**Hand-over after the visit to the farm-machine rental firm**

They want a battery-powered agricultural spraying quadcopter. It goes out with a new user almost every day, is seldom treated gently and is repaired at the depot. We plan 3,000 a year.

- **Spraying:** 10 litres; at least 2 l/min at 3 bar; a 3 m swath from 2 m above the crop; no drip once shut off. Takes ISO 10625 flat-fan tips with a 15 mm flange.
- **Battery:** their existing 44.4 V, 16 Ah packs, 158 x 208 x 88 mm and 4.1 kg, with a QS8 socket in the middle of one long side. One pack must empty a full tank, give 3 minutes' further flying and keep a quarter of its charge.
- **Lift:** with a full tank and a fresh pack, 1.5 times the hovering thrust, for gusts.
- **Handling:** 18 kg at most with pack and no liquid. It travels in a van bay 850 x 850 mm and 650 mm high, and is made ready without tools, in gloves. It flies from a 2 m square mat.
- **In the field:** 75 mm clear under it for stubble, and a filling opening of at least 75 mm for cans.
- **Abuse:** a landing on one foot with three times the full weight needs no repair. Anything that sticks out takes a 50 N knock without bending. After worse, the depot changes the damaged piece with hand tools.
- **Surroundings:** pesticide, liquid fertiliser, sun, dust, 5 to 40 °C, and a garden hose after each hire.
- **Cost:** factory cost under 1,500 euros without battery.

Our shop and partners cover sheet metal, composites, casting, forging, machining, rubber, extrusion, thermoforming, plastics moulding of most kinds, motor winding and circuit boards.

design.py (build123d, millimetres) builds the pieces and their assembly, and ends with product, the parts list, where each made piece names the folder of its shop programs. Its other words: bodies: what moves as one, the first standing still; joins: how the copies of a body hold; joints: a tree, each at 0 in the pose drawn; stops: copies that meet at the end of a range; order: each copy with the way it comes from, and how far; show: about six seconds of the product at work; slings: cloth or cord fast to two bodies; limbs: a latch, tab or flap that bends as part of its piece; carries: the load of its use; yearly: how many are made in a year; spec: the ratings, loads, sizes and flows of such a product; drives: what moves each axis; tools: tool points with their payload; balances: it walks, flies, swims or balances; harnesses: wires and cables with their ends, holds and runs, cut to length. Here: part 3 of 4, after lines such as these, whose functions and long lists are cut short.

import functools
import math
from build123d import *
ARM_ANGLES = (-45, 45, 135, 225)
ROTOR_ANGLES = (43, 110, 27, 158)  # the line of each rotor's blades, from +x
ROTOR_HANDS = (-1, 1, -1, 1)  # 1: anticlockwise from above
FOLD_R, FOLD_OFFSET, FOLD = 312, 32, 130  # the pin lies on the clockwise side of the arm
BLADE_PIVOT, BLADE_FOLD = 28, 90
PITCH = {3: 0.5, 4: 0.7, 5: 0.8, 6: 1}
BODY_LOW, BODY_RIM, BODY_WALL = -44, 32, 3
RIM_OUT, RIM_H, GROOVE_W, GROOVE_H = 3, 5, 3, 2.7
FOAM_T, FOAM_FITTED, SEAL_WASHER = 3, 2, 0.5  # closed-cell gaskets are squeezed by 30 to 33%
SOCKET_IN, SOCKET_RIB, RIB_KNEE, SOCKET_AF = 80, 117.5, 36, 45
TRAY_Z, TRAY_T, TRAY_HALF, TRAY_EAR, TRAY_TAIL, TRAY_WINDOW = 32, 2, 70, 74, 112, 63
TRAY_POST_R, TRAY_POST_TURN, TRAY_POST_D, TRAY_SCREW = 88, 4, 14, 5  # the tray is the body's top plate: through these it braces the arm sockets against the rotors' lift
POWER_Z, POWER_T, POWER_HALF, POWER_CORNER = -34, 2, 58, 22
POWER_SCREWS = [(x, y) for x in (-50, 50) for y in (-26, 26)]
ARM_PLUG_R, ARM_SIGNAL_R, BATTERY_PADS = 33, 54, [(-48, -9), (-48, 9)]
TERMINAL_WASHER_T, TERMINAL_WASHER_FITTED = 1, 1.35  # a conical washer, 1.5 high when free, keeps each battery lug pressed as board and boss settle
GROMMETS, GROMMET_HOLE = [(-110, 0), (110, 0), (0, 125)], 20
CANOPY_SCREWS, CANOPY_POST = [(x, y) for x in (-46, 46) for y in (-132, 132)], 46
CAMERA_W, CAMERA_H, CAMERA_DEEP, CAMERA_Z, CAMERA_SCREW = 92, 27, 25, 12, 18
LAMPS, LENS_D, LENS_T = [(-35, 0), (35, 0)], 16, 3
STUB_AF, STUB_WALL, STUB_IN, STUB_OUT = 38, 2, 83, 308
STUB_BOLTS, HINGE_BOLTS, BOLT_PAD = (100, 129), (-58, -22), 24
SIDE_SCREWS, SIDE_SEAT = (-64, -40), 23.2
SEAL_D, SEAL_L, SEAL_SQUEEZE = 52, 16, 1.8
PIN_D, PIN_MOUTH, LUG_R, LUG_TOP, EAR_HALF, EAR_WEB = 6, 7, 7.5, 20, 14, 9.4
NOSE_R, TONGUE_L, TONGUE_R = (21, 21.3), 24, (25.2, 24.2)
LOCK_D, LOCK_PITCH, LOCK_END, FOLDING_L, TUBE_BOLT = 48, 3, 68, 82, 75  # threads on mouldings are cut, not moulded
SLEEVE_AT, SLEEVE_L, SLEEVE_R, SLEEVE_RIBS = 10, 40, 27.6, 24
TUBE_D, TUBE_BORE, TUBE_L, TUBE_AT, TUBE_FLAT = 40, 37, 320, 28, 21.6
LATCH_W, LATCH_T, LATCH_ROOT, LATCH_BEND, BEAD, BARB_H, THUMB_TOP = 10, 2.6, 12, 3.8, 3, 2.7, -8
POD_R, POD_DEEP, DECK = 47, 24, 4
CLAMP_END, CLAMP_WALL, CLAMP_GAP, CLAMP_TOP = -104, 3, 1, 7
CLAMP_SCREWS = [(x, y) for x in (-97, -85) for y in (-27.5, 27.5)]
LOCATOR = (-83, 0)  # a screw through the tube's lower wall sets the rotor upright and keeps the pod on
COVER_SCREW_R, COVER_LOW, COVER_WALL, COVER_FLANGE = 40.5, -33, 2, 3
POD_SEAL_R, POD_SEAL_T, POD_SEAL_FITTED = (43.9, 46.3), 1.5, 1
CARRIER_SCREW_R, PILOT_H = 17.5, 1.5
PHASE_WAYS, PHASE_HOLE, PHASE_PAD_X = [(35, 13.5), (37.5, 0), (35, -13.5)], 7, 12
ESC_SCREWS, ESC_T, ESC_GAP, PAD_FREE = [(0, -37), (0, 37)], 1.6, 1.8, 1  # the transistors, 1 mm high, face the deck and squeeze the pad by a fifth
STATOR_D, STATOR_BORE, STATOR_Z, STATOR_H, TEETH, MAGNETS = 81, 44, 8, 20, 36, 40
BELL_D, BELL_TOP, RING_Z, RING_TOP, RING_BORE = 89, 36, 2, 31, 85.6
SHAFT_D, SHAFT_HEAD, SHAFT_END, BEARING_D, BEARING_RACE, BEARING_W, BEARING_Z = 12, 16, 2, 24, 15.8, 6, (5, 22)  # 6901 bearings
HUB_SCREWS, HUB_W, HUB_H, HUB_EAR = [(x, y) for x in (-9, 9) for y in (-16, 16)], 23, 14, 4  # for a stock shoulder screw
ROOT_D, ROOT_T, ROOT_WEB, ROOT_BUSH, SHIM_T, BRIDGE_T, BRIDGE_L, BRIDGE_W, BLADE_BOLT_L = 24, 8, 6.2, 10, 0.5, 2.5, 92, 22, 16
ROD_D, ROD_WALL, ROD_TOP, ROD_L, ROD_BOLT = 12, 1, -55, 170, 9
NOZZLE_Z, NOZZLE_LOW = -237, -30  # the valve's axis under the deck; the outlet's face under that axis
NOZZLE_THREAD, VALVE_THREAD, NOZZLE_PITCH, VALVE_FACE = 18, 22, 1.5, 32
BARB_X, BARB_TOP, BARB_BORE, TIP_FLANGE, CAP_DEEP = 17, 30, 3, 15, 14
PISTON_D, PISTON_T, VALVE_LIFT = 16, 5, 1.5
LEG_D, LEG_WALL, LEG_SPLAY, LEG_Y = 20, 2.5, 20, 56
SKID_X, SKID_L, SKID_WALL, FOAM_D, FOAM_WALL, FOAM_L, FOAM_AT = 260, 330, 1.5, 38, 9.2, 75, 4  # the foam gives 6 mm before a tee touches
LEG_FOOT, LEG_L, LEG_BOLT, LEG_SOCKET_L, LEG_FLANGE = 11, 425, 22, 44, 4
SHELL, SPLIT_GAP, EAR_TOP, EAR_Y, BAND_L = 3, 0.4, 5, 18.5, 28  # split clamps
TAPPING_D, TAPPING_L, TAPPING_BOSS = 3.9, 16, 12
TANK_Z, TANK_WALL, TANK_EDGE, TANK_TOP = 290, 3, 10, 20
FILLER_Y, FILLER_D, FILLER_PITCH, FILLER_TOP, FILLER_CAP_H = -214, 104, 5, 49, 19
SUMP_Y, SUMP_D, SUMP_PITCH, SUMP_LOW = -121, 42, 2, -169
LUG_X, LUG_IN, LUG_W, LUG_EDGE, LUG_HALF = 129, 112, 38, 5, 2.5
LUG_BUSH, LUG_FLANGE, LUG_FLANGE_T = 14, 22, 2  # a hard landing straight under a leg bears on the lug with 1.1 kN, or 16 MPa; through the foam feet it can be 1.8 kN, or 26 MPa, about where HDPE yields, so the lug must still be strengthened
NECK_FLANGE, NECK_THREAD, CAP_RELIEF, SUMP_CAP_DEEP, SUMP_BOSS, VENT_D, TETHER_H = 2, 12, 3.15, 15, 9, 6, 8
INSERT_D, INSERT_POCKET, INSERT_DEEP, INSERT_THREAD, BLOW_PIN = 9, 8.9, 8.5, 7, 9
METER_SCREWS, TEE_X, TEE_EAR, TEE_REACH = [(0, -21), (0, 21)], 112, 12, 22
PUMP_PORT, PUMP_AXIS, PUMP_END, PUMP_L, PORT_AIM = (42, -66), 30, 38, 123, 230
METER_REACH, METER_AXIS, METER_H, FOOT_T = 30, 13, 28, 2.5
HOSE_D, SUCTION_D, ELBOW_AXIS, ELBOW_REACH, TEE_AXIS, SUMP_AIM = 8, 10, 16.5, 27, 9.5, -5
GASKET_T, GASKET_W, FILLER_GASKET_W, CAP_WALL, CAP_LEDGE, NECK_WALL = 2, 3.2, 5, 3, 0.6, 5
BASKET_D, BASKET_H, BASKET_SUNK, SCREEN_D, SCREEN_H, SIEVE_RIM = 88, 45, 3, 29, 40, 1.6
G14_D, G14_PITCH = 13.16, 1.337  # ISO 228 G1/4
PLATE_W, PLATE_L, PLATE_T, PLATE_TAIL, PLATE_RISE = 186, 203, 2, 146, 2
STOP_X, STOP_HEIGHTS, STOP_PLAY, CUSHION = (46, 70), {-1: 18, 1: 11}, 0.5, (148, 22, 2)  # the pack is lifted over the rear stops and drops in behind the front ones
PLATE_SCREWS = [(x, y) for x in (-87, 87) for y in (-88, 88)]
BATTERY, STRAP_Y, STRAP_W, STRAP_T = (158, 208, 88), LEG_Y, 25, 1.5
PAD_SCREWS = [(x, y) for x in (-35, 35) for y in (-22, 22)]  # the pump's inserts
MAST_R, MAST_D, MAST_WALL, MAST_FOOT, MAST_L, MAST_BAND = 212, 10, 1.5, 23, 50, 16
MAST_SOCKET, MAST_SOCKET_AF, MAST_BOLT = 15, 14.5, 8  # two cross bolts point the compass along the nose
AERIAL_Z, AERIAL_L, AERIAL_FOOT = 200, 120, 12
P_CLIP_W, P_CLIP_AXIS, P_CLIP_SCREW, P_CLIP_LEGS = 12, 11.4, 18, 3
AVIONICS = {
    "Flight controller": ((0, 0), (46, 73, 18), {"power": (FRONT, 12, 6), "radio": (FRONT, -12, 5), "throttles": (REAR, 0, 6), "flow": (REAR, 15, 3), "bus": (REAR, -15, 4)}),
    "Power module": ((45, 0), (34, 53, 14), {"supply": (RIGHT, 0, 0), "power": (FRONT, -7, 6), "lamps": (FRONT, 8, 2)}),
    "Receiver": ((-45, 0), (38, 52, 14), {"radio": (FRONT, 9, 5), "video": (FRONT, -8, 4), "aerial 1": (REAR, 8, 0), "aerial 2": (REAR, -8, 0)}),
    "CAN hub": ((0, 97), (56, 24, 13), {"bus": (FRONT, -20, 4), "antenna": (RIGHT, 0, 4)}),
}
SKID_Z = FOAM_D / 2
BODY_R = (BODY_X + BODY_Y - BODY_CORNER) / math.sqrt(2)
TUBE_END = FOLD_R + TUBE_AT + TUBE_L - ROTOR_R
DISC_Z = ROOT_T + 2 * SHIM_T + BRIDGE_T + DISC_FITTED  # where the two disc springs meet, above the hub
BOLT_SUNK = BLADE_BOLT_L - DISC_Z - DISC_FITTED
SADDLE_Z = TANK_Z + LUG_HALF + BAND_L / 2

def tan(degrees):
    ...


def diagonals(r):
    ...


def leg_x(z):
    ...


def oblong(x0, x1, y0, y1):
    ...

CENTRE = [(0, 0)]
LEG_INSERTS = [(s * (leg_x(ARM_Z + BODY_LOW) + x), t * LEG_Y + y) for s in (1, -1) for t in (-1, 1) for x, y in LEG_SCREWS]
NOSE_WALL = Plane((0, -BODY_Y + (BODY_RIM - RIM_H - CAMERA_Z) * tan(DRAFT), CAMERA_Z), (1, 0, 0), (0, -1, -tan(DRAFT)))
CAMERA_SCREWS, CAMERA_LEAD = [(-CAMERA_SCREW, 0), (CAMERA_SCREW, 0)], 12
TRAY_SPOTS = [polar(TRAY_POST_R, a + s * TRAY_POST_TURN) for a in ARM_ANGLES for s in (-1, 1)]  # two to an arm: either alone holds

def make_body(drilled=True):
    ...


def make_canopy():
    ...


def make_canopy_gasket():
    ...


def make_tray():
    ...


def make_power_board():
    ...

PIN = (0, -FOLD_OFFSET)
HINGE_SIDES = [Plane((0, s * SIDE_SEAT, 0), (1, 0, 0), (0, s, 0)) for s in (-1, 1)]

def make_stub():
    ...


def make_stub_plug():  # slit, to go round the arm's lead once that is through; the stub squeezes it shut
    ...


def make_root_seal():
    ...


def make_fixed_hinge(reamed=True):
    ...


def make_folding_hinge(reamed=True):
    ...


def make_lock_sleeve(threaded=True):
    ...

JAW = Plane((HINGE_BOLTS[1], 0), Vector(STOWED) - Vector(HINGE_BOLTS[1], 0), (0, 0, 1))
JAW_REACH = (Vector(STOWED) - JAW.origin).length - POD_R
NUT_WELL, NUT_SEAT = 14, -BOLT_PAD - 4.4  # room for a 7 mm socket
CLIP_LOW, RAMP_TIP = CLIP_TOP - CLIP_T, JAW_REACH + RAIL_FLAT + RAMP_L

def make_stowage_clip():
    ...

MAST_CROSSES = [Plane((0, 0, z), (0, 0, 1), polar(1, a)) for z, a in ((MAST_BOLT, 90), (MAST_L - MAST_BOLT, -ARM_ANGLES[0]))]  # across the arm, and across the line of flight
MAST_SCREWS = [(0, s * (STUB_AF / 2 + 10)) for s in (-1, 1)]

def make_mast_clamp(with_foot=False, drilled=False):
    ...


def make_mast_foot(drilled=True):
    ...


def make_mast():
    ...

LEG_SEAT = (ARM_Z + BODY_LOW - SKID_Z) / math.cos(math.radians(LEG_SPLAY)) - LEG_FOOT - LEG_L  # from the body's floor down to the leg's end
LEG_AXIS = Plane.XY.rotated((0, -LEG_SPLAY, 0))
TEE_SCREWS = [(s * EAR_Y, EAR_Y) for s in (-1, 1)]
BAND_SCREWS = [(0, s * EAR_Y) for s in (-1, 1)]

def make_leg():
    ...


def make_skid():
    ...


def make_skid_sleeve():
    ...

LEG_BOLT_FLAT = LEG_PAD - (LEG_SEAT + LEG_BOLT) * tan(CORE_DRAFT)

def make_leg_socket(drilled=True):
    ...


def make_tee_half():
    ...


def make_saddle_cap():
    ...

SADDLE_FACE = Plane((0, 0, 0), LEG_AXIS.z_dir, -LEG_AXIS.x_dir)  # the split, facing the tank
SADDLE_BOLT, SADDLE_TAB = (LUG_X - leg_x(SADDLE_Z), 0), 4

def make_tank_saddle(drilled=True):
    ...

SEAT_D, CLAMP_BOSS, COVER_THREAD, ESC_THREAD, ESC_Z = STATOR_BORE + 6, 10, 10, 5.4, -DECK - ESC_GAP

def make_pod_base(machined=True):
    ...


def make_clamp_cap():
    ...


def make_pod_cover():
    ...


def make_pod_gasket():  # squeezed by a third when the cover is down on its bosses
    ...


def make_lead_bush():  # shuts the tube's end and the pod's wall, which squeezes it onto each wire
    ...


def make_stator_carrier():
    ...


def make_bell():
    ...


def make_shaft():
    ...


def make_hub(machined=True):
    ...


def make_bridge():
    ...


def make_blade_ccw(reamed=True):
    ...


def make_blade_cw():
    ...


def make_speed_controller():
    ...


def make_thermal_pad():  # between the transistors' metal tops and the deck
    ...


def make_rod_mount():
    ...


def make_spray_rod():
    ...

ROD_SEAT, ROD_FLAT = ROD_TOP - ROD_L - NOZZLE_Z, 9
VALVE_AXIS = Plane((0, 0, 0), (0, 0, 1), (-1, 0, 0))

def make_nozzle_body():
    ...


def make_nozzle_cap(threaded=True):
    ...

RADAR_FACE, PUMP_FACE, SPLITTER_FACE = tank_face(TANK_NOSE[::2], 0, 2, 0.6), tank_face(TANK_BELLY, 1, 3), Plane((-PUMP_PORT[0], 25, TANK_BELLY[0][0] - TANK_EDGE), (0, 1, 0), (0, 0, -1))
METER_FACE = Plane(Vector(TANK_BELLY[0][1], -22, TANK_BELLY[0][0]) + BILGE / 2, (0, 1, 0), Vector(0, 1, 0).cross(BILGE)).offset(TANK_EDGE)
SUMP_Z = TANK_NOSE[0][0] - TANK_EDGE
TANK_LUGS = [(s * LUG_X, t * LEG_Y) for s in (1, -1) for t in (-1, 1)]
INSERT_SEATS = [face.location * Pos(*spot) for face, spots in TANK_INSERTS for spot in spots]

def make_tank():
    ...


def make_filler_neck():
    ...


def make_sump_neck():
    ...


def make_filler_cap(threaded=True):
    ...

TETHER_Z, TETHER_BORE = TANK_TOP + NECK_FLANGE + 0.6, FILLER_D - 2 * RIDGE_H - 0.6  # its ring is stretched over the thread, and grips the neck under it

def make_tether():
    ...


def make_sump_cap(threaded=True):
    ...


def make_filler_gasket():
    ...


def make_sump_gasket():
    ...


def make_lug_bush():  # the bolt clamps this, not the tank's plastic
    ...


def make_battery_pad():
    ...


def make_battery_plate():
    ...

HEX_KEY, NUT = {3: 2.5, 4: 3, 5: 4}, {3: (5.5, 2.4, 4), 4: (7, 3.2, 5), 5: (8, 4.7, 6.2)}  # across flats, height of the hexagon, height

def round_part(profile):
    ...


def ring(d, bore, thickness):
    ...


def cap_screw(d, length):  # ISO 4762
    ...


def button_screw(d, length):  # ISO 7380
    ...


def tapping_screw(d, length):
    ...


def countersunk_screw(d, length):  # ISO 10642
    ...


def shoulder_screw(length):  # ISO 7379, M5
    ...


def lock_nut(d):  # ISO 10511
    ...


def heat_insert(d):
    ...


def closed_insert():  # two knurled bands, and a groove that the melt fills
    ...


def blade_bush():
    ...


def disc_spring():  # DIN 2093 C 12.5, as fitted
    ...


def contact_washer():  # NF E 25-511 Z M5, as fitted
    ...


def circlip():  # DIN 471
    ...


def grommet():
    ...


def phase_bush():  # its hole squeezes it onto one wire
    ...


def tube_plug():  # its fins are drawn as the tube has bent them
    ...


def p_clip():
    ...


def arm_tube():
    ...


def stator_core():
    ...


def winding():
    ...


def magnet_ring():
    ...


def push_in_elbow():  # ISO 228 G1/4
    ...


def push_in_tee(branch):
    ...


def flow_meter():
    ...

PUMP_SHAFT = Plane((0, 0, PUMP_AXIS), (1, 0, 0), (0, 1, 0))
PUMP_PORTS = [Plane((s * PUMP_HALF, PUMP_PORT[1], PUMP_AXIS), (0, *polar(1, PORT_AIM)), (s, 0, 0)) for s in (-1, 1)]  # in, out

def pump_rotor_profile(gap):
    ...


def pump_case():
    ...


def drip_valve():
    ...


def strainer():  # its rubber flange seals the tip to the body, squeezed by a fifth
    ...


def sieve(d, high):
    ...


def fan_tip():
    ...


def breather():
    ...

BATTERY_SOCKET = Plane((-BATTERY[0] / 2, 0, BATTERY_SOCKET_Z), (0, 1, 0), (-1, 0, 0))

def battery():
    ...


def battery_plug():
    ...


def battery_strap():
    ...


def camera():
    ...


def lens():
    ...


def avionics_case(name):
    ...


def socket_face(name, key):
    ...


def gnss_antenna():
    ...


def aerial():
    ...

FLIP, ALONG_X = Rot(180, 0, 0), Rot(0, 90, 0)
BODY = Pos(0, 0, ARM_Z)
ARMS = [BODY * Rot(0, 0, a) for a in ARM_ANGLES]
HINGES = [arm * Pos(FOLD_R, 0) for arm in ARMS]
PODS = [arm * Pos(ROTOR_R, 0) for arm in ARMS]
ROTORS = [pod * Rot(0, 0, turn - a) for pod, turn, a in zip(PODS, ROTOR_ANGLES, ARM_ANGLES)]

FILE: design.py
HUBS = [rotor * Pos(0, 0, BELL_TOP) for rotor in ROTORS]
PIVOTS = [hub * Rot(0, 0, a) * Pos(BLADE_PIVOT, 0, HUB_H) for hub in HUBS for a in (0, 180)]
BLADES = {hand: [pivot * Pos(0, 0, SHIM_T + ROOT_T / 2) for k, pivot in enumerate(PIVOTS) if ROTOR_HANDS[k // 2] == hand] for hand in (1, -1)}
NOZZLES = [pod * Pos(0, 0, NOZZLE_Z) for pod in PODS]
SIDES = [Rot(0, 0, a) for a in (0, 180)]
LEG_PLANES = [side * Pos(0, y, 0) for side in SIDES for y in (-LEG_Y, LEG_Y)]
FEET = [plane * Pos(SKID_X, 0, SKID_Z) * LEG_AXIS.location for plane in LEG_PLANES]
LEG_SOCKETS = [foot * Pos(0, 0, LEG_FOOT + LEG_L + LEG_SEAT) for foot in FEET]
TEES = [foot * Plane.YZ.location * Rot(0, turn, 0) for foot in FEET for turn in (0, 180)]
SKIDS = [side * Pos(SKID_X, SKID_L / 2, SKID_Z) * Rot(90, 0, 0) for side in SIDES]
SADDLES = [plane * Pos(leg_x(SADDLE_Z), 0, SADDLE_Z) for plane in LEG_PLANES]
SADDLE_CAPS = [saddle * SADDLE_FACE.location * FLIP for saddle in SADDLES]
TANK = Pos(0, 0, TANK_Z)
PLATE = TANK * Pos(0, 0, TANK_TOP + PLATE_RISE)
PACK = PLATE * Pos(0, 0, PLATE_T + CUSHION[2])
FILLER = TANK * Pos(0, FILLER_Y, FILLER_TOP + FOAM_FITTED)
SUMP = TANK * Pos(0, SUMP_Y, SUMP_LOW - 0.85 * GASKET_T)  # a hand squeezes its gasket by 15%
MAST = ARMS[0] * Pos(MAST_R, 0)
TIP_SEAT = NOZZLE_LOW - 4
TIPS = [Pos((nozzle * Pos(0, 0, TIP_SEAT)).position) for nozzle in NOZZLES]  # each fan lies across the line of flight
VALVES = [nozzle * VALVE_AXIS.offset(VALVE_FACE).location for nozzle in NOZZLES]
SUMP_ELBOW = SUMP * Pos(0, 0, -SUMP_BOSS) * FLIP * Rot(0, 0, SUMP_AIM)
PUMP, METER, SPLITTER = (TANK * face.offset(PLATE_RISE).location for face in (PUMP_FACE, METER_FACE, SPLITTER_FACE))
PUMP_ELBOWS = [PUMP * port.location for port in PUMP_PORTS]
DECK_TEES = [PLATE * side * Pos(TEE_X, 0) for side in SIDES]
CAMERA = BODY * NOSE_WALL.location
UNITS = {name: BODY * Pos(*at, TRAY_Z + TRAY_T) for name, (at, size, sockets) in AVIONICS.items()}
P_CLIPS = [Plane((s * leg_x(AERIAL_Z), LEG_Y + P_CLIP_AXIS, AERIAL_Z), (-s, 0, -tan(LEG_SPLAY)), (0, -1, 0)).location for s in (1, -1)]
AERIALS = [Plane((clip * Pos(P_CLIP_SCREW, 0)).position, -LEG_AXIS.z_dir, (0, 1, 0)).location for clip in P_CLIPS]
ACROSS = Rot(90, 0, 0)


def over(places, spots, z, turn=Location()):
    """A place at each spot of each of these."""
    return [place * Pos(*spot, z) * turn for place in places for spot in spots]


def under(places, spots, z):
    return over(places, spots, z, FLIP)


LEG_BOLTS = over(LEG_SOCKETS, CENTRE, -LEG_SEAT - LEG_BOLT, ACROSS)
ROD_BOLTS = over(NOZZLES, CENTRE, ROD_SEAT + ROD_BOLT, ACROSS)
MAST_BOLTS = [MAST * Pos(0, 0, MAST_FOOT) * cross.location for cross in MAST_CROSSES]
STUB_SPOTS, HINGE_SPOTS = [(r, 0) for r in STUB_BOLTS], [(x, 0) for x in HINGE_BOLTS]


if __name__ == "__main__":
    body, canopy, canopy_gasket, tray, power_board = make_body(), make_canopy(), make_canopy_gasket(), make_tray(), make_power_board()
    stub, root_seal, fixed_hinge, folding_hinge, stowage_clip, lock_sleeve = make_stub(), make_root_seal(), make_fixed_hinge(), make_folding_hinge(), make_stowage_clip(), make_lock_sleeve()
    pod_base, clamp_cap, pod_cover, speed_controller, thermal_pad = make_pod_base(), make_clamp_cap(), make_pod_cover(), make_speed_controller(), make_thermal_pad()
    stator_carrier, bell, shaft, hub, bridge, blade_ccw, blade_cw = make_stator_carrier(), make_bell(), make_shaft(), make_hub(), make_bridge(), make_blade_ccw(), make_blade_cw()
    rod_mount, spray_rod, nozzle_body, nozzle_cap = make_rod_mount(), make_spray_rod(), make_nozzle_body(), make_nozzle_cap()
    leg, leg_socket, tee_half, skid, skid_sleeve, tank_saddle, saddle_cap = make_leg(), make_leg_socket(), make_tee_half(), make_skid(), make_skid_sleeve(), make_tank_saddle(), make_saddle_cap()
    tank, filler_neck, filler_cap, filler_gasket, tether = make_tank(), make_filler_neck(), make_filler_cap(), make_filler_gasket(), make_tether()
    sump_neck, sump_cap, sump_gasket, battery_plate = make_sump_neck(), make_sump_cap(), make_sump_gasket(), make_battery_plate()
    lead_bush, pod_gasket, lug_bush, battery_pad = make_lead_bush(), make_pod_gasket(), make_lug_bush(), make_battery_pad()
    mast_foot, mast_clamp, mast, stub_plug = make_mast_foot(), make_mast_clamp(), make_mast(), make_stub_plug()

    carbon_tube, core, coils, magnets, clip = arm_tube(), stator_core(), winding(), magnet_ring(), circlip()
    inner_ring, outer_ring = ring(BEARING_RACE, SHAFT_D, BEARING_W), ring(BEARING_D, BEARING_RACE + 0.6, BEARING_W)
    hinge_pin, blade_bolt, carrier_screw, clamp_screw = shoulder_screw(2 * LUG_TOP), shoulder_screw(BLADE_BOLT_L), countersunk_screw(4, 12), tapping_screw(TAPPING_D, TAPPING_L)
    washer, sealing_washer, terminal_washer, disc, shim = ring(10, 5.3, 1), ring(6, 3.1, SEAL_WASHER), contact_washer(), disc_spring(), ring(BRIDGE_W, PIN_D + 0.2, SHIM_T)
    m3_insert, m4_insert, m5_insert, tank_insert = heat_insert(3), heat_insert(4), heat_insert(5), closed_insert()
    floor_grommet, skid_plug, aerial_clip, whip, glass, strap = grommet(), tube_plug(), p_clip(), aerial(), lens(), battery_strap()
    elbow, hose_tee, valve, screen, tip = push_in_elbow(), push_in_tee(HOSE_D), drip_valve(), strainer(), fan_tip()
    piston, pump_rotor = round_part(oblong(0, PISTON_D / 2, 0, PISTON_T)), round_part(pump_rotor_profile(0))
    side_screw, root_bush, wire_seal, camera_bush = countersunk_screw(3, 6), blade_bush(), phase_bush(), ring(CAMERA_LEAD + 0.9, 4, BODY_WALL)

    assembly = Compound(children=[
        BODY * body,  # Body-1
        BODY * canopy,  # Canopy-1
        BODY * Pos(0, 0, BODY_RIM - GROOVE_H) * canopy_gasket,  # Canopy gasket-1
        *[place * m3_insert for place in over([BODY], CANOPY_SCREWS, CANOPY_POST)],  # Canopy insert
        *[place * sealing_washer for place in over([BODY], CANOPY_SCREWS, CANOPY_POST + 2)],  # Canopy washer
        *[place * button_screw(3, 8) for place in over([BODY], CANOPY_SCREWS, CANOPY_POST + 2 + SEAL_WASHER)],  # Canopy screw
        *[place * floor_grommet for place in over([BODY], GROMMETS, BODY_LOW)],  # Grommet
        BODY * Pos(0, 0, POWER_Z) * power_board,  # Power board-1
        *[place * m3_insert for place in over([BODY], POWER_SCREWS, POWER_Z)],  # Board insert
        *[place * button_screw(3, 8) for place in over([BODY], POWER_SCREWS, POWER_Z + POWER_T)],  # Board screw
        *[place * m5_insert for place in over([BODY], BATTERY_PADS, POWER_Z)],  # Terminal insert
        *[place * terminal_washer for place in over([BODY], BATTERY_PADS, POWER_Z + POWER_T)],  # Terminal washer
        *[place * cap_screw(5, 10) for place in over([BODY], BATTERY_PADS, POWER_Z + POWER_T + TERMINAL_WASHER_FITTED)],  # Terminal screw
        BODY * Pos(0, 0, TRAY_Z) * tray,  # Tray-1
        *[place * m5_insert for place in over([BODY], TRAY_SPOTS, TRAY_Z)],  # Tray insert
        *[place * cap_screw(TRAY_SCREW, 10) for place in over([BODY], TRAY_SPOTS, TRAY_Z + TRAY_T)],  # Tray screw
        UNITS["Flight controller"] * avionics_case("Flight controller"),  # Flight controller-1
        UNITS["Power module"] * avionics_case("Power module"),  # Power module-1
        UNITS["Receiver"] * avionics_case("Receiver"),  # Receiver-1
        UNITS["CAN hub"] * avionics_case("CAN hub"),  # CAN hub-1
        CAMERA * FLIP * camera_bush,  # Camera bush-1
        CAMERA * camera(),  # Camera-1
        CAMERA * Pos(0, 0, CAMERA_DEEP) * glass,  # Camera lens-1
        *[place * glass for place in over([CAMERA], LAMPS, CAMERA_DEEP)],  # Lamp
        *[place * button_screw(3, 8) for place in under([CAMERA], CAMERA_SCREWS, -BODY_WALL - 0.06)],  # Camera screw

        *[place * stub for place in ARMS],  # Stub
        *[place * Plane.YZ.offset(STUB_IN).location * stub_plug for place in ARMS],  # Stub plug
        *[place * cap_screw(4, 55) for place in over(ARMS, STUB_SPOTS, SOCKET_AF / 2)],  # Stub bolt
        *[place * lock_nut(4) for place in under(ARMS, STUB_SPOTS, -SOCKET_AF / 2)],  # Stub nut
        *[place * root_seal for place in over(ARMS, [(BODY_R - SEAL_SQUEEZE, 0)], 0, ALONG_X)],  # Root seal
        *[place * fixed_hinge for place in HINGES],  # Fixed hinge
        *[place * JAW.location * stowage_clip for place in HINGES],  # Stowage clip
        *[place * cap_screw(4, 60) for place in over(HINGES, HINGE_SPOTS, BOLT_PAD)],  # Hinge bolt

        *[place * lock_nut(4) for place in under(HINGES, HINGE_SPOTS, NUT_SEAT)],  # Hinge nut
        *[place * side.location * Pos(x, 0) * side_screw for place in HINGES for side in HINGE_SIDES for x in SIDE_SCREWS],  # Side screw
        *[place * hinge_pin for place in over(HINGES, [PIN], -LUG_TOP)],  # Hinge pin
        *[place * washer for place in under(HINGES, [PIN], -LUG_TOP)],  # Pin washer
        *[place * lock_nut(5) for place in under(HINGES, [PIN], -LUG_TOP - 1)],  # Pin nut
        *[place * folding_hinge for place in HINGES],  # Folding hinge
        *[place * lock_sleeve for place in over(HINGES, [(SLEEVE_AT, 0)], 0, ALONG_X)],  # Lock sleeve
        *[place * carbon_tube for place in HINGES],  # Arm tube
        *[place * cap_screw(3, 50) for place in over(HINGES, [(TUBE_BOLT, 0)], TUBE_FLAT)],  # Tube bolt
        *[place * lock_nut(3) for place in under(HINGES, [(TUBE_BOLT, 0)], -TUBE_FLAT)],  # Tube nut

        *[place * pod_base for place in PODS],  # Pod base
        *[place * Plane.YZ.offset(TUBE_END).location * lead_bush for place in PODS],  # Lead bush
        *[place * wire_seal for place in over(PODS, PHASE_WAYS, 0)],  # Phase bush
        *[place * clamp_cap for place in PODS],  # Clamp cap
        *[place * cap_screw(4, 16) for place in over(PODS, CLAMP_SCREWS, CLAMP_TOP)],  # Clamp screw
        *[place * button_screw(4, 6) for place in under(PODS, [LOCATOR], -POD_DEEP)],  # Locating screw
        *[place * pod_gasket for place in over(PODS, CENTRE, -POD_DEEP - POD_SEAL_FITTED)],  # Pod gasket
        *[place * pod_cover for place in PODS],  # Pod cover
        *[place * sealing_washer for place in under(PODS, diagonals(COVER_SCREW_R), -POD_DEEP - COVER_FLANGE)],  # Cover washer
        *[place * button_screw(3, 10) for place in under(PODS, diagonals(COVER_SCREW_R), -POD_DEEP - COVER_FLANGE - SEAL_WASHER)],  # Cover screw
        *[place * thermal_pad for place in over(PODS, CENTRE, -DECK - PAD_FREE)],  # Thermal pad
        *[place * speed_controller for place in under(PODS, CENTRE, ESC_Z)],  # Speed controller
        *[place * button_screw(3, 6) for place in under(PODS, ESC_SCREWS, ESC_Z - ESC_T)],  # Controller screw
        *[place * stator_carrier for place in PODS],  # Stator carrier
        *[place * carrier_screw for place in under(PODS, diagonals(CARRIER_SCREW_R), 0.12 - DECK)],  # Carrier screw
        *[place * core for place in over(PODS, CENTRE, STATOR_Z)],  # Stator
        *[place * coils for place in over(PODS, CENTRE, STATOR_Z)],  # Winding
        *[pod * Pos(0, 0, z) * outer_ring for pod in PODS for z in BEARING_Z],  # Bearing outer ring
        *[pod * Pos(0, 0, z) * inner_ring for pod in PODS for z in BEARING_Z],  # Bearing inner ring
        *[place * bell for place in ROTORS],  # Bell
        *[place * shaft for place in ROTORS],  # Shaft
        *[place * magnets for place in ROTORS],  # Magnet ring
        *[place * clip for place in under(ROTORS, CENTRE, BEARING_Z[0])],  # Circlip
        *[place * hub for place in HUBS],  # Hub
        *[place * cap_screw(3, 10) for place in over(HUBS, HUB_SCREWS, HUB_EAR)],  # Hub screw
        *[place * shim for place in PIVOTS],  # Lower blade washer
        *[place * blade_ccw for place in BLADES[1]],  # Blade CCW
        *[place * blade_cw for place in BLADES[-1]],  # Blade CW
        *[place * root_bush for place in over(PIVOTS, CENTRE, SHIM_T + ROOT_T / 2)],  # Blade bush
        *[place * shim for place in over(PIVOTS, CENTRE, SHIM_T + ROOT_T)],  # Upper blade washer
        *[place * bridge for place in over(HUBS, CENTRE, HUB_H + ROOT_T + 2 * SHIM_T)],  # Bridge
        *[place * side * disc for place in over(PIVOTS, CENTRE, DISC_Z) for side in (FLIP, Location())],  # Disc spring
        *[place * blade_bolt for place in over(PIVOTS, CENTRE, -BOLT_SUNK)],  # Blade bolt

        *[place * rod_mount for place in PODS],  # Rod mount
        *[place * spray_rod for place in over(PODS, CENTRE, ROD_TOP - ROD_L)],  # Spray rod
        *[place * nozzle_body for place in NOZZLES],  # Nozzle body
        *[place * cap_screw(3, 25) for place in over(ROD_BOLTS, CENTRE, ROD_FLAT)],  # Nozzle bolt
        *[place * lock_nut(3) for place in under(ROD_BOLTS, CENTRE, -ROD_FLAT)],  # Nozzle nut
        *[place * valve for place in VALVES],  # Drip valve
        *[place * piston for place in VALVES],  # Valve diaphragm
        *[place * screen for place in over(NOZZLES, CENTRE, NOZZLE_LOW)],  # Strainer
        *[place * tip for place in TIPS],  # Fan tip
        *[place * nozzle_cap for place in over(NOZZLES, CENTRE, TIP_SEAT)],  # Nozzle cap

        *[place * leg_socket for place in LEG_SOCKETS],  # Leg socket
        *[place * m4_insert for place in under([BODY], LEG_INSERTS, BODY_LOW)],  # Socket insert
        *[place * cap_screw(4, 10) for place in under([BODY], LEG_INSERTS, BODY_LOW - LEG_FLANGE)],  # Socket screw
        *[place * leg for place in over(FEET, CENTRE, LEG_FOOT)],  # Leg
        *[place * cap_screw(4, 35) for place in over(LEG_BOLTS, CENTRE, LEG_BOLT_FLAT)],  # Leg bolt
        *[place * lock_nut(4) for place in under(LEG_BOLTS, CENTRE, -LEG_BOLT_FLAT)],  # Leg nut
        *[place * tee_half for place in TEES],  # Tee half
        *[place * clamp_screw for place in over(TEES, TEE_SCREWS[:1], EAR_TOP)],  # Tee screw
        *[place * skid for place in SKIDS],  # Skid
        *[place * Pos(0, 0, z) * skid_sleeve for place in SKIDS for z in (FOAM_AT, SKID_L - FOAM_L - FOAM_AT)],  # Skid sleeve
        *[place * end * skid_plug for place in SKIDS for end in (FLIP, Pos(0, 0, SKID_L))],  # Skid plug
        *[place * tank_saddle for place in SADDLES],  # Tank saddle
        *[place * saddle_cap for place in SADDLE_CAPS],  # Saddle cap
        *[place * cap_screw(4, 12) for place in over(SADDLE_CAPS, BAND_SCREWS, EAR_TOP)],  # Saddle screw

        TANK * tank,  # Tank-1
        *[place * lug_bush for place in over([TANK], TANK_LUGS, -LUG_HALF)],  # Lug bush
        *[place * cap_screw(5, 20) for place in under([TANK], TANK_LUGS, -LUG_HALF - LUG_FLANGE_T)],  # Lug bolt
        *[place * lock_nut(5) for place in over([TANK], TANK_LUGS, LUG_HALF + SADDLE_TAB + 0.08)],  # Lug nut
        *[TANK * seat * tank_insert for seat in INSERT_SEATS],  # Tank insert
        TANK * Pos(0, FILLER_Y, TANK_TOP) * filler_neck,  # Filler neck-1
        TANK * Pos(0, FILLER_Y, TETHER_Z) * tether,  # Tether-1
        TANK * Pos(0, FILLER_Y, FILLER_TOP - BASKET_SUNK + SIEVE_RIM) * FLIP * sieve(BASKET_D, BASKET_H),  # Filler basket-1
        FILLER * filler_cap,  # Filler cap-1
        FILLER * FLIP * filler_gasket,  # Filler gasket-1
        FILLER * breather(),  # Breather-1
        TANK * Pos(0, SUMP_Y, SUMP_Z) * FLIP * sump_neck,  # Sump neck-1
        SUMP * sump_cap,  # Sump cap-1
        SUMP * sump_gasket,  # Sump gasket-1
        SUMP * sieve(SCREEN_D, SCREEN_H),  # Sump screen-1
        *[place * elbow for place in [SUMP_ELBOW, *PUMP_ELBOWS]],  # Hose elbow
        METER * flow_meter(),  # Flow meter-1
        *[place * cap_screw(4, 10) for place in over([METER], METER_SCREWS, FOOT_T)],  # Meter screw
        PUMP * pump_case(),  # Pump-1
        PUMP * PUMP_SHAFT.location * pump_rotor,  # Pump rotor-1
        *[place * cap_screw(4, 10) for place in over([PUMP], PAD_SCREWS, FOOT_T)],  # Pump screw
        SPLITTER * push_in_tee(SUCTION_D),  # Splitter-1
        *[place * hose_tee for place in DECK_TEES],  # Hose tee
        *[place * cap_screw(4, 10) for place in over([SPLITTER, *DECK_TEES], [(-TEE_EAR, 0)], FOOT_T)],  # Fitting screw
        PLATE * battery_plate,  # Battery plate-1
        *[place * cap_screw(4, 10) for place in over([PLATE], PLATE_SCREWS, PLATE_T)],  # Plate screw
        *[PLATE * Pos(0, y, PLATE_T) * battery_pad for y in (-STRAP_Y, STRAP_Y)],  # Battery pad
        PACK * battery(),  # Battery-1
        PACK * BATTERY_SOCKET.location * battery_plug(),  # Battery plug-1
        *[PACK * Pos(0, y) * strap for y in (-STRAP_Y, STRAP_Y)],  # Battery strap

        MAST * mast_foot,  # Mast foot-1
        MAST * FLIP * mast_clamp,  # Mast clamp-1
        *[place * clamp_screw for place in under([MAST], MAST_SCREWS, -EAR_TOP)],  # Mast screw
        MAST * Pos(0, 0, MAST_FOOT) * mast,  # Mast-1
        MAST * Pos(0, 0, MAST_FOOT + MAST_L) * gnss_antenna(),  # Satellite antenna-1
        *[place * cap_screw(3, 20) for place in over(MAST_BOLTS, CENTRE, MAST_SOCKET_AF / 2)],  # Mast bolt
        *[place * lock_nut(3) for place in under(MAST_BOLTS, CENTRE, -MAST_SOCKET_AF / 2)],  # Mast nut
        *[place * aerial_clip for place in P_CLIPS],  # Aerial clip
        *[place * whip for place in AERIALS],  # Aerial
        *[place * cap_screw(5, 12) for place in over(AERIALS, CENTRE, 2)],  # Aerial bolt
        *[place * lock_nut(5) for place in under(AERIALS, CENTRE, -P_CLIP_LEGS)],  # Aerial nut
    ])


# The pieces

NYLON, BLACK, ANODISED = "PA6-GF30", "black plastic", "black anodised"
MADE = [
    (NYLON, BLACK, "Body, Fixed hinge, Folding hinge, Lock sleeve, Stowage clip, Pod cover, Leg socket, Tee half, Saddle cap, Mast foot, Mast clamp"),
    (NYLON, "#3c3f46 plastic", "Blade CCW, Blade CW"),
    ("ASA", "#d8304a plastic", "Canopy"),
    ("HDPE", "white plastic", "Tank, Filler neck, Sump neck"),
    ("PP", BLACK, "Filler cap, Sump cap"),
    ("TPU", "black rubber", "Tether"),
    ("acetal (POM)", BLACK, "Nozzle body"),
    ("acetal (POM)", "#0c8a4c plastic", "Nozzle cap"),
    ("silicone", "grey rubber", "Thermal pad"),  # a ceramic-filled gap pad on glass cloth, 6 W/mK, tacky on one side
    ("rubber EPDM", "black rubber", "Root seal, Stub plug, Rod mount, Lead bush, Battery pad"),
    ("rubber FKM", "black rubber", "Sump gasket"),
    ("foam", "black rubber", "Skid sleeve, Canopy gasket, Pod gasket, Filler gasket"),  # closed-cell EPDM; those of canopy and pods are silicone sponge
    ("aluminium A380", "black paint", "Pod base, Clamp cap, Hub, Tank saddle"),
    ("aluminium 6061-T6", ANODISED, "Stub, Leg, Skid, Spray rod, Mast, Bell, Stator carrier, Bridge, Lug bush"),
    ("aluminium 5052-H32", ANODISED, "Tray, Battery plate"),
    ("stainless steel 420", "stainless steel", "Shaft"),
    ("FR4", "black paint", "Power board"),
    ("FR4", "green paint", "Speed controller"),
]
STANDARD = {
    "ISO7380 M3x6": "Controller screw",
    "ISO7380 M3x8": "Canopy screw, Board screw, Camera screw",
    "ISO7380 M3x10": "Cover screw",
    "ISO7380 M4x6": "Locating screw",
    "ISO10642 M3x6": "Side screw",
    "ISO10642 M4x12": "Carrier screw",
    "ISO4762 M3x10": "Hub screw",
    "ISO4762 M3x20": "Mast bolt",
    "ISO4762 M3x25": "Nozzle bolt",
    "ISO4762 M3x50": "Tube bolt",
    "ISO4762 M4x10": "Socket screw, Meter screw, Pump screw, Fitting screw, Plate screw",
    "ISO4762 M4x12": "Saddle screw",
    "ISO4762 M4x16": "Clamp screw",
    "ISO4762 M4x35": "Leg bolt",
    "ISO4762 M4x55": "Stub bolt",
    "ISO4762 M4x60": "Hinge bolt",
    "ISO4762 M5x10": "Terminal screw, Tray screw",
    "ISO4762 M5x12": "Aerial bolt",
    "ISO4762 M5x20": "Lug bolt",
    "TAPPING 3.9x16": "Tee screw, Mast screw",
    "ISO10511 M3": "Tube nut, Nozzle nut, Mast nut",
    "ISO10511 M4": "Stub nut, Hinge nut, Leg nut",
    "ISO7040 M5": "Pin nut, Lug nut, Aerial nut",
    "ISO7089 M5": "Pin washer",
    "INSERT M3x5": "Canopy insert, Board insert",
    "INSERT M4x6": "Socket insert",
    "INSERT M5x7": "Terminal insert, Tray insert",
    "BEARING 6901": "Bearing inner ring, Bearing outer ring",
}


def bought(name, material, finish, grams, *threads, **words):
    return {"bought": name, "material": material, "finish": finish, "grams": grams, **({"threads": list(threads)} if threads else {}), **words}


def thread(male, d, pitch, z0, z1, on=Plane.XY):
    return {"male": male, "d": d, "pitch": pitch, "from": point(on.location, 0, 0, z0), "to": point(on.location, 0, 0, z1)}


def point(place, *xyz):
    return [round(v, 3) for v in (place * Pos(*xyz or (0, 0))).position]


def way(place, *xyz):
    return [round(v, 6) for v in ((place * Pos(*xyz or (0, 0, 1))).position - place.position).normalized()]


STATOR = "wound outrunner stator 81 x 20, bore 44, 36 slots, 100 rpm/V, 44.4 V, 80 A peak"
PUMP_UNIT = "diaphragm pump with brushless motor 44.4 V 60 W, 5 l/min, 3.5 bar, with driver and bracket"
CAMERA_UNIT = "nose camera 5 V with two LED lamps 12 V 3 W"
VALVE_UNIT = "spring-loaded diaphragm check valve cap M22 x 1.5, opens at 0.7 bar"
BOUGHT = {
    "Arm tube": bought("roll-wrapped carbon fibre tube 40 x 37 x 320, cross-drilled", "carbon fibre", "#26282c plastic", 90),
    "Hinge pin": bought("shoulder screw 6 x 40, M5, ISO 7379, A2", "stainless steel 304", "stainless steel", 12.6, thread(True, 5, PITCH[5], -2.4, -9.5)),
    "Blade bolt": bought("shoulder screw 6 x 16, M5, ISO 7379, 12.9, with threadlocker patch", "alloy steel 12.9", "blackened steel", 7.3, thread(True, 5, PITCH[5], -2.4, -9.5)),
    **dict.fromkeys(("Lower blade washer", "Upper blade washer"), bought("PTFE thrust washer 6.2 x 22 x 0.5", "PTFE", "white plastic", 0.4)),
    "Disc spring": bought("disc spring DIN 2093 C, 12.5 x 6.2 x 0.35, 0.8 free, 140 N as fitted", "spring steel", "blackened spring steel", 0.25),
    "Terminal washer": bought("conical contact washer NF E 25-511 Z M5, 10 x 5.1 x 1, 1.5 free, 2 kN as fitted, zinc flake coated", "spring steel", "steel", 0.45),
    "Blade bush": bought("bronze plain bush 6 x 10 x 8", "phosphor bronze", "bronze", 3.4),
    **dict.fromkeys(("Canopy washer", "Cover washer"), bought("nylon washer 3.1 x 6 x 0.5", "PA6", BLACK, 0.01)),
    "Camera bush": bought("rubber cable bush for a 12 mm hole and a 4 mm cable", "rubber EPDM", "black rubber", 0.4),
    "Circlip": bought("shaft circlip DIN 471 12 x 1, groove 11.5 x 1.1", "spring steel", "blackened spring steel", 0.5, flexible=True),
    "Tank insert": bought("blind knurled heat-set insert M4, 9 x 10, flanged", "stainless steel 316", "stainless steel", 3, thread(False, 4, PITCH[4], PLATE_RISE, -INSERT_THREAD)),
    "Grommet": bought("nylon snap-in grommet for a 20 mm hole, 3 mm panel", "PA6", BLACK, 1.2, flexible=True),
    "Phase bush": bought("flanged rubber bush for a 7 mm hole and one 4.6 mm wire", "rubber EPDM", "black rubber", 0.2),
    "Skid plug": bought("tube end plug or cap, plug for tube dia. 20 x 1-2", "polyethylene", BLACK, 1.5),
    "Aerial clip": bought("nylon P-clip 20 mm, 12 wide, M5, black", "PA6", BLACK, 1.9, flexible=True),
    "Stator": bought(STATOR, "electrical steel M270-35A", "steel", 240),
    "Winding": bought(STATOR, "copper", "copper", 150),
    "Magnet ring": bought("outrunner rotor ring 89 x 82 x 29 with 40 NdFeB magnets", "steel", "black paint", 160),
    "Hose elbow": bought("push-in elbow G1/4, 10 mm tube, for liquids, 10 bar", "acetal (POM)", BLACK, 14, thread(True, G14_D, G14_PITCH, 0, -7)),
    "Splitter": bought("push-in reducing tee 10 to 8 mm with mounting ear, 10 bar", "acetal (POM)", BLACK, 17),
    "Hose tee": bought("push-in tee 8 mm with mounting ear, 10 bar", "acetal (POM)", BLACK, 15),
    "Flow meter": bought("turbine flow meter 0.3 to 10 l/min, 5 V, 10 mm push-in ports", "acetal (POM)", BLACK, 45),
    "Pump": bought(PUMP_UNIT, "PP", BLACK, 290, *[thread(False, G14_D, G14_PITCH, 0, -10, port) for port in PUMP_PORTS]),
    "Pump rotor": bought(PUMP_UNIT, "steel", "steel", 100),
    "Drip valve": bought(VALVE_UNIT, "acetal (POM)", BLACK, 7, thread(False, VALVE_THREAD, NOZZLE_PITCH, -7, 0)),
    "Valve diaphragm": bought(VALVE_UNIT, "rubber FKM", "black rubber", 1.5),
    "Strainer": bought("nozzle strainer 80 mesh with a moulded-on 15 mm gasket flange", "rubber EPDM", "black rubber", 1),
    "Filler basket": bought("tank filler basket 88 x 45, 30 mesh", "PP", "white plastic", 14),
    "Sump screen": bought("thimble suction strainer 29 x 40, 50 mesh", "PP", "white plastic", 4),
    "Fan tip": bought("flat fan spray tip 110-015, ISO 10625, 15 mm flange", "acetal (POM)", "#0c8a4c plastic", 1.2),
    "Breather": bought("push-in tank breather valve for a 6 mm hole", "rubber EPDM", "black rubber", 0.5, flexible=True),
    "Battery": bought("lithium polymer battery 12S 44.4 V 16 Ah in a hard case, with protection board, thermistor and QS8 socket", "ABS", "#1e1f22 plastic", 4100),
    "Battery plug": bought("QS8-S anti-spark plug, 110 A, 300 A peak", "PA6", BLACK, 30),
    "Battery strap": bought("hook-and-loop battery strap 25 x 600", "fabric", "black fabric", 15, flexible=True),
    "Flight controller": bought("crop-spraying flight controller 5 V 3 W, with gyros, accelerometers and barometer", "aluminium", ANODISED, 87),
    "Power module": bought("power module 44.4 V to 5 V 3 A and 12 V 1 A", "aluminium", ANODISED, 41),
    "Receiver": bought("2.4 GHz control and video radio 5 V 2 W", "aluminium", "grey paint", 25),
    "CAN hub": bought("CAN hub 5 V", "ABS", BLACK, 18),
    "Camera": bought(CAMERA_UNIT, "ABS", BLACK, 70, *[thread(False, 3, PITCH[3], 0, 7, Plane(spot)) for spot in CAMERA_SCREWS]),
    "Camera lens": bought(CAMERA_UNIT, "glass", "#343a40 plastic", 2),
    "Lamp": bought(CAMERA_UNIT, "acrylic", "#f4eed8 plastic", 1),
    "Satellite antenna": bought("GNSS antenna with compass, CAN, 5 V, with a cross-drilled socket for a 10 mm mast", "ABS", "white plastic", 45),
    "Aerial": bought("2.4 GHz whip aerial, 120 mm, with mounting lug", "TPU", BLACK, 8),
}
PIECES = {name: {"folder": name.lower().replace(" ", "_"), "material": material, "finish": finish} for material, finish, names in MADE for name in names.split(", ")}
PIECES |= {name: {"bought": standard, **({"material": "stainless steel 304", "finish": "stainless steel"} if standard.startswith("ISO") else {})} for standard, names in STANDARD.items() for name in names.split(", ")} | BOUGHT
PLANNED_THREADS = {
    "Folding hinge": [thread(True, LOCK_D, LOCK_PITCH, TONGUE_L + 1, LOCK_END, Plane.YZ)],
    "Lock sleeve": [thread(False, LOCK_D, LOCK_PITCH, TONGUE_L - SLEEVE_AT + 2, SLEEVE_L)],
    "Sump neck": [thread(True, SUMP_D, SUMP_PITCH, SUMP_Z - SUMP_LOW - NECK_THREAD, SUMP_Z - SUMP_LOW)],
    "Sump cap": [thread(False, SUMP_D, SUMP_PITCH, SUMP_CAP_DEEP, CAP_RELIEF), thread(False, G14_D, G14_PITCH, -SUMP_BOSS, 0)],
    "Nozzle body": [thread(True, NOZZLE_THREAD, NOZZLE_PITCH, NOZZLE_LOW + 11, NOZZLE_LOW), thread(True, VALVE_THREAD, NOZZLE_PITCH, VALVE_FACE - 8, VALVE_FACE, VALVE_AXIS)],
    "Nozzle cap": [thread(False, NOZZLE_THREAD, NOZZLE_PITCH, CAP_DEEP, 3)],
}
for name, threads in PLANNED_THREADS.items():
    PIECES[name]["threads"] = threads

# Bodies, joins and joints

UP, DOWN, FOUR = [0, 0, 1], [0, 0, -1], (1, 2, 3, 4)
UNLOCKED, LOCK_RANGE = 5 * 360, round((TUBE_BOLT - NUT[3][0] / 2 - SLEEVE_AT - SLEEVE_L) / LOCK_PITCH * 360)
PARKED = {k: (a + 90 - turn + 180) % 360 - 180 for k, a, turn in zip(FOUR, ARM_ANGLES, ROTOR_ANGLES)}  # the folded blades lie over their arm


def copies(names, count=1, k=1):
    """The k-th set of that many copies of each of these pieces."""
    return [f"{name}-{(k - 1) * count + n + 1}" for name in names.split(", ") for n in range(count)]


def blades_of(k):
    return copies("Blade CCW" if ROTOR_HANDS[k - 1] == 1 else "Blade CW", 2, (k + 1) // 2)


def stowed(*arms):
    """The settings at which these arms are ready to fold."""
    return {joint: angle for k in arms for joint, angle in ((f"rotor {k}", PARKED[k]), (f"blade {2 * k - 1}", BLADE_FOLD), (f"blade {2 * k}", -BLADE_FOLD), (f"lock {k}", UNLOCKED))}


def joined(names, to, how):
    return [[name, to, how] for name in names]


def joint(name, kind, on, at, axis, **words):
    return {"name": name, "type": kind, "on": on, "moves": name, "at": at, "axis": axis, **words}


bodies = {"frame": ["Body-1"], "pump": ["Pump rotor-1"], "filler": copies("Filler cap, Filler gasket, Breather")}
# Every screw in a tapped metal hole or an insert goes in with threadlocker, which is not listed as a join
joins = [
    *joined([*copies("Canopy insert, Board insert", 4), *copies("Tray insert", 8), *copies("Socket insert", 16), *copies("Terminal insert", 2)], "Body-1", "press"),  # knurled, and melted in
    *joined(copies("Tank insert", len(INSERT_SEATS)), "Tank-1", "press"),  # likewise
    ["Filler basket-1", "Filler neck-1", "rests"], *joined(copies("Battery pad", 2), "Battery plate-1", "glue"),
    *joined(copies("Grommet", 3), "Body-1", "snap"), ["Camera bush-1", "Body-1", "press"], *joined(copies("Mast foot, Mast clamp"), "Stub-1", "clamp"),
    *joined(copies(", ".join(AVIONICS)), "Tray-1", "glue"),  # on double-sided foam tape
    *joined(copies("Filler neck, Sump neck"), "Tank-1", "weld"), ["Tether-1", "Filler neck-1", "press"], ["Breather-1", "Filler cap-1", "press"], ["Filler gasket-1", "Filler cap-1", "press"],
    *joined(copies("Battery strap", 2), "Battery-1", "tie"),  # drawn tight through the plate and closed by hook and loop
    ["Battery plug-1", "Battery-1", "press"],  # its sprung contacts hold it, and a hand pulls it out
    ["Aerial clip-1", "Leg-2", "clamp"], ["Aerial clip-2", "Leg-3", "clamp"], *[join for k in (1, 2) for join in joined(copies("Skid sleeve, Skid plug", 2, k), f"Skid-{k}", "press")],
]
joints = [joint("pump", "hinge", "frame", point(PUMP, 0, 0, PUMP_AXIS), way(PUMP, 0, 1)),
          joint("filler", "screw", "frame", point(FILLER), UP, pitch=FILLER_PITCH, range=[0, 720], comes_out=True, holds_by=["Filler gasket-1", "Filler neck-1"])]
drives = [{"joint": "pump", "by": ["Pump-1", "Pump rotor-1"], "rated": 0.13, "peak": 0.3, "speed": 3500 * 6}]
stops, limbs = [], []
for k, hinge_at, pod_at, valve_at in zip(FOUR, HINGES, PODS, VALVES):
    arm, beside = f"arm {k}", (k - 2) % 4 + 1
    bodies[arm] = [*copies("Folding hinge, Arm tube, Tube bolt, Tube nut, Pod base, Clamp cap, Pod cover, Thermal pad, Speed controller, Stator carrier, Stator, Winding", 1, k),
                   *copies("Lead bush, Locating screw, Pod gasket, Rod mount, Spray rod, Nozzle body, Nozzle bolt, Nozzle nut, Drip valve, Strainer, Fan tip, Nozzle cap", 1, k),
                   *copies("Controller screw, Bearing outer ring", 2, k), *copies("Phase bush", 3, k), *copies("Clamp screw, Cover washer, Cover screw, Carrier screw", 4, k)]
    bodies[f"lock {k}"], bodies[f"valve {k}"] = [f"Lock sleeve-{k}"], [f"Valve diaphragm-{k}"]
    bodies[f"rotor {k}"] = [*copies("Bell, Shaft, Magnet ring, Circlip, Hub, Bridge", 1, k), *copies("Hub screw, Disc spring", 4, k),
                            *copies("Bearing inner ring, Lower blade washer, Upper blade washer, Blade bolt", 2, k)]
    joins += [[*copies(pair, 1, k), how] for pair, how in (
        ("Root seal, Stub", "press"), ("Arm tube, Folding hinge", "glue"), ("Pod base, Arm tube", "clamp"), ("Clamp cap, Arm tube", "clamp"), ("Stator, Stator carrier", "glue"),
        ("Shaft, Bell", "press"), ("Magnet ring, Bell", "glue"), ("Circlip, Shaft", "snap"), ("Rod mount, Pod cover", "snap"), ("Spray rod, Rod mount", "press"),
        ("Stub plug, Stub", "press"), ("Lead bush, Pod base", "press"), ("Thermal pad, Pod base", "glue"),
        ("Tank saddle, Leg", "clamp"), ("Saddle cap, Leg", "clamp"))]
    joins += [*joined(copies("Bearing outer ring", 2, k), f"Stator carrier-{k}", "press"), *joined(copies("Bearing inner ring", 2, k), f"Shaft-{k}", "press"),  # light fits with retaining compound
              *joined(copies("Phase bush", 3, k), f"Pod base-{k}", "press"), *joined(copies("Tee half", 2, k), f"Leg-{k}", "clamp"), *joined(copies("Tee half", 2, k), f"Skid-{(k + 1) // 2}", "clamp")]
    joints += [joint(arm, "hinge", "frame", point(hinge_at, *PIN), UP, range=[-FOLD, 0], after={**stowed(k, beside), f"latch {beside}": LATCH_BEND}),
               joint(f"lock {k}", "screw", arm, point(hinge_at, SLEEVE_AT, 0), way(hinge_at, 1, 0), pitch=LOCK_PITCH, range=[0, LOCK_RANGE], holds_by=copies("Lock sleeve, Fixed hinge", 1, k)),
               joint(f"rotor {k}", "hinge", arm, point(pod_at, 0, 0, STATOR_Z), UP),
               joint(f"valve {k}", "slide", arm, point(valve_at), way(valve_at), range=[0, VALVE_LIFT], holds_by="load")]  # a sprung diaphragm: its rim is clamped and seals, its middle flexes
    drives.append({"joint": f"rotor {k}", "by": copies("Stator, Magnet ring", 1, k), "rated": 2.2, "peak": 5, "speed": 4200 * 6})  # under load on a full battery
    limbs.append({"name": f"latch {k}", "of": f"Stowage clip-{k}", "box": [[LATCH_ROOT, -LATCH_W / 2 - 0.6, CLIP_LOW - 1], [JAW_REACH + 20, LATCH_W / 2 + 0.6, THUMB_TOP + 1]],
                  "at": point(hinge_at * JAW.location, LATCH_ROOT, 0, CLIP_LOW + LATCH_T / 2), "axis": way(hinge_at * JAW.location, 0, 1), "range": [0, LATCH_BEND]})
    stops += [{"joint": arm, "at": 0, "between": copies("Folding hinge, Fixed hinge", 1, k)}, {"joint": arm, "at": -FOLD, "between": [f"Pod base-{k}", f"Stowage clip-{beside}"]},
              {"joint": f"lock {k}", "at": 0, "between": copies("Lock sleeve, Fixed hinge", 1, k)}, {"joint": f"lock {k}", "at": LOCK_RANGE, "between": copies("Lock sleeve, Tube bolt", 1, k)},
              {"joint": f"valve {k}", "at": 0, "between": copies("Valve diaphragm, Nozzle body", 1, k)}, {"joint": f"valve {k}", "at": VALVE_LIFT, "between": copies("Valve diaphragm, Drip valve", 1, k)}]
    for n, blade in zip((2 * k - 1, 2 * k), blades_of(k)):
        bodies[f"blade {n}"] = [blade, f"Blade bush-{n}"]
        joins.append([f"Blade bush-{n}", blade, "press"])
        joints.append(joint(f"blade {n}", "hinge", f"rotor {k}", point(PIVOTS[n - 1]), UP, range=[-BLADE_FOLD, BLADE_FOLD], holds_by=[f"Upper blade washer-{n}", blade]))
        stops += [{"joint": f"blade {n}", "at": s * BLADE_FOLD, "between": [blade, f"Hub-{k}"]} for s in (-1, 1)]


# Order of assembly


def put(names, side, travel=30):
    return {"put": names, "from": side, "travel": travel}


def each(names, side, travel=30, count=1, k=1):
    """One step for each of these pieces in turn."""
    return [put(copies(name, count, k), side, travel) for name in names.split(", ")]


def group(name, first, steps, side, travel):
    return [{"group": name, "steps": [{"put": [first]}, *steps]}, put([f"@{name}"], side, travel)]


def stub_steps(k, out):
    sides = [put(copies("Side screw", 2, n), way(HINGES[k - 1] * side.location), 15) for n, side in enumerate(HINGE_SIDES, 2 * k - 1)]
    return [*each("Stub", out, 80, 1, k), *each("Stub bolt", UP, 70, 2, k), *each("Stub nut", DOWN, 40, 2, k), *each("Root seal", out, 180, 1, k), *each("Fixed hinge", out, 90, 1, k),
            *each("Stowage clip", DOWN, 30, 1, k), *each("Hinge bolt", UP, 70, 2, k), *each("Hinge nut", DOWN, 20, 2, k), *sides]


def leg_steps(k, foot, bolt):
    return [*each("Leg", way(foot, 0, 0, -1), 50, 1, k), *each("Leg bolt", way(bolt), 40, 1, k), *each("Leg nut", way(bolt, 0, 0, -1), 15, 1, k)]


def skid_steps(k, tee, skid):
    halves, screws, out, back = copies("Tee half", 4, k), copies("Tee screw", 4, k), way(tee), way(tee, 0, 0, -1)
    return [put(halves[1::2], back), *each("Skid", out, 30, 1, k), put(halves[::2], out), put(screws[::2], out), put(screws[1::2], back),
            *[step for n, s in ((2 * k - 1, -1), (2 * k, 1)) for step in each("Skid sleeve, Skid plug", way(skid, 0, 0, s), 90, 1, n)]]


def motor_steps(k):
    """An anvil backs the upper inner ring through the open lower bore as the shaft goes in. The lower bearing follows, pressed on both rings with the shaft's head on the anvil."""
    rotor = [*each("Shaft", UP, 45, 1, k), *each("Magnet ring", DOWN, 40, 1, k)]
    lower, upper = (put(copies("Bearing outer ring, Bearing inner ring", 1, n), side) for n, side in ((2 * k - 1, DOWN), (2 * k, UP)))
    motor = [upper, put(copies("Stator, Winding", 1, k), UP), *group(f"bell {k}", f"Bell-{k}", rotor, UP, 40), lower, *each("Circlip", DOWN, 15, 1, k)]
    return group(f"motor {k}", f"Stator carrier-{k}", motor, UP, 20)


def arm_steps(k, out):
    """The pod is wired on the bench; its lead, plugs first, is drawn through the open tube and then through the open stub."""
    pod = [*each("Lead bush", [-v for v in out], 70, 1, k), *each("Phase bush", UP, 15, 3, k), *motor_steps(k), *each("Carrier screw", DOWN, 40, 4, k),
           *each("Thermal pad, Speed controller", DOWN, 40, 1, k), *each("Controller screw", DOWN, 30, 2, k)]
    arm = [*each("Lock sleeve, Arm tube", out, 80, 1, k), *each("Tube bolt", UP, 60, 1, k), *each("Tube nut", DOWN, 15, 1, k), *group(f"pod {k}", f"Pod base-{k}", pod, out, 70),
           *each("Locating screw", DOWN, 15, 1, k), *each("Clamp cap", UP, 50, 1, k), *each("Clamp screw", UP, 30, 4, k)]
    return [*group(f"outer arm {k}", f"Folding hinge-{k}", arm, out, 40), *each("Hinge pin", UP, 60, 1, k), *each("Pin washer, Pin nut", DOWN, 20, 1, k),
            *each("Stub plug", [-v for v in out], 12, 1, k)]

def lance_steps(k, bolt, valve):
    lance = [*each("Rod mount, Spray rod, Nozzle body", DOWN, 40, 1, k), *each("Nozzle bolt", way(bolt), 30, 1, k), *each("Nozzle nut", way(bolt, 0, 0, -1), 15, 1, k),
             put(copies("Drip valve, Valve diaphragm", 1, k), way(valve), 15), *each("Strainer, Fan tip, Nozzle cap", DOWN, 25, 1, k), *each("Pod gasket", UP, 15, 1, k)]
    return [*group(f"lance {k}", f"Pod cover-{k}", lance, DOWN, 20), *each("Cover washer, Cover screw", DOWN, 20, 4, k)]


def propeller_steps(k):
    discs = copies("Disc spring", 4, k)
    blades = [step for n, blade in enumerate(blades_of(k), 2 * k - 1) for step in group(f"bushed blade {n}", blade, each("Blade bush", UP, 15, 1, n), UP, 30)]
    return [*each("Hub", UP, 20, 1, k), *each("Hub screw", UP, 30, 4, k), *each("Lower blade washer", UP, 20, 2, k), *blades, *each("Upper blade washer", UP, 20, 2, k),
            *each("Bridge", UP, 20, 1, k), put(discs[::2], UP), put(discs[1::2], UP), *each("Blade bolt", UP, 35, 2, k)]


def tank_steps():
    cradle = [*each("Battery pad", UP, 15, 2), {"put": copies("Battery strap", 2), "in_place": "threaded"}]  # the straps hang open until the pack is in
    cap, screwed_on = group("filler cap", "Filler cap-1", each("Filler gasket", DOWN), UP, 20)
    inserts = [put([f"Tank insert-{n}"], way(seat), 15) for n, seat in enumerate(INSERT_SEATS, 1)]
    return [*inserts, *each("Filler neck", UP), *each("Sump neck", DOWN), *each("Filler basket", UP, 60), *each("Tether", UP, 50),  # its strap is bent aside for the cap
            cap, screwed_on | {"lead": FILLER_PITCH, "at": point(FILLER)}, *each("Breather", UP),
            *group("sump cap", "Sump cap-1", [*each("Sump gasket, Sump screen", UP), *each("Hose elbow", DOWN)], DOWN, 50),
            put(copies("Pump, Pump rotor"), way(PUMP)), *each("Pump screw", way(PUMP), 20, 4), *[put([f"Hose elbow-{n}"], way(at), 15) for n, at in enumerate(PUMP_ELBOWS, 2)],
            *each("Flow meter", way(METER)), *each("Meter screw", way(METER), 20, 2), *each("Splitter, Fitting screw", DOWN), *each("Hose tee", UP, 30, 2),
            put(["Fitting screw-2", "Fitting screw-3"], UP), *group("battery plate", "Battery plate-1", cradle, UP, 30), *each("Plate screw, Tank saddle", UP, 40, 4),
            *each("Lug bush, Lug bolt", DOWN, 110, 4), *each("Lug nut", UP, 15, 4)]


order = [
    {"put": ["Body-1"]}, *each("Canopy insert, Board insert", UP, 90, 4), *each("Tray insert", UP, 90, 8), *each("Socket insert", DOWN, 15, 16), *each("Grommet", DOWN, 15, 3),
    *each("Terminal insert", UP, 90, 2), *each("Power board", UP, 90), *each("Board screw", UP, 90, 4), *each("Terminal washer, Terminal screw", UP, 90, 2),
    *each("Camera bush", way(CAMERA), 15), put([*copies("Camera, Camera lens"), *copies("Lamp", 2)], way(CAMERA)), *each("Camera screw", way(CAMERA, 0, 0, -1), 15, 2),
    *[step for k, arm in zip(FOUR, ARMS) for step in stub_steps(k, way(arm, 1, 0))],
    *each("Leg socket", DOWN, 20, 4), *each("Socket screw", DOWN, 15, 16),
    *[step for args in zip(FOUR, FEET, LEG_BOLTS) for step in leg_steps(*args)],
    *group("tank", "Tank-1", tank_steps(), DOWN, 360),
    *[step for k, cap in zip(FOUR, SADDLE_CAPS) for step in (*each("Saddle cap", way(cap), 20, 1, k), *each("Saddle screw", way(cap), 20, 2, k))],
    *[step for args in zip((1, 2), TEES[::4], SKIDS) for step in skid_steps(*args)],
    *[step for k, arm in zip(FOUR, ARMS) for step in arm_steps(k, way(arm, 1, 0))],
    *[step for args in zip(FOUR, ROD_BOLTS, VALVES) for step in lance_steps(*args)],
    *each("Mast foot", UP), *each("Mast clamp", DOWN), *each("Mast screw", DOWN, 25, 2), *each("Mast, Satellite antenna", UP),
    *[step for k, bolt in enumerate(MAST_BOLTS, 1) for step in (*each("Mast bolt", way(bolt), 25, 1, k), *each("Mast nut", way(bolt, 0, 0, -1), 10, 1, k))],
    *each("Aerial clip, Aerial, Aerial bolt", [0, 1, 0], 30, 2), *each("Aerial nut", [0, -1, 0], 15, 2),
    *each("Tray", UP), *each("Tray screw", UP, 20, 8), put(copies(", ".join(AVIONICS)), UP), *each("Canopy gasket, Canopy", UP, 60), *each("Canopy washer, Canopy screw", UP, 30, 4),
    *[step for k in FOUR for step in propeller_steps(k)],
    {"put": ["Battery-1"], "path": [[0, 0, 9], [0, 300, 0]]}, *each("Battery plug", [-1, 0, 0], 20),
]


# Wires and hoses
#
# +BAT, 44.4 V: battery, QS8 plug, 2 x AWG6, ring lugs on the power board; 75 A in loaded hover, about 190 A for a second or two
#   rotors 1 to 4: XT60 and 2 x AWG12 to the speed controller in each pod, 18.5 A; three AWG12 phase leads to its winding, 19 A rms
#     each controller holds its motor to 55 A, trips at 90 A and turns down when hot; a fuse in an arm would drop the aircraft
#   +PUMP: 5 A fuse, XT30, 2 x AWG20 and a sealed plug pair to the pump's own driver, 1.4 A
#   +PMU: 3 A fuse, XT30 and 2 x AWG20 to the power module, 0.4 A
# +5V, 1.6 A of the power module's 3, over doubled contacts: flight controller 0.6, and through it receiver and camera 0.7, CAN hub and satellite antenna 0.25, flow meter 0.02
# +12V, 0.5 A, from the power module: the two lamps
# M1 to M4: throttle pulses from the flight controller, by the power board and a twisted pair to each controller's optocoupler; PUMP: the pump's speed
# The rotors are sensorless and have no brakes. There is no stop button: the radio disarms them, and the battery plug isolates all.

UNIT_SOCKETS = {(name, key): UNITS[name] * socket_face(name, key).location for name in AVIONICS for key in AVIONICS[name][2]}
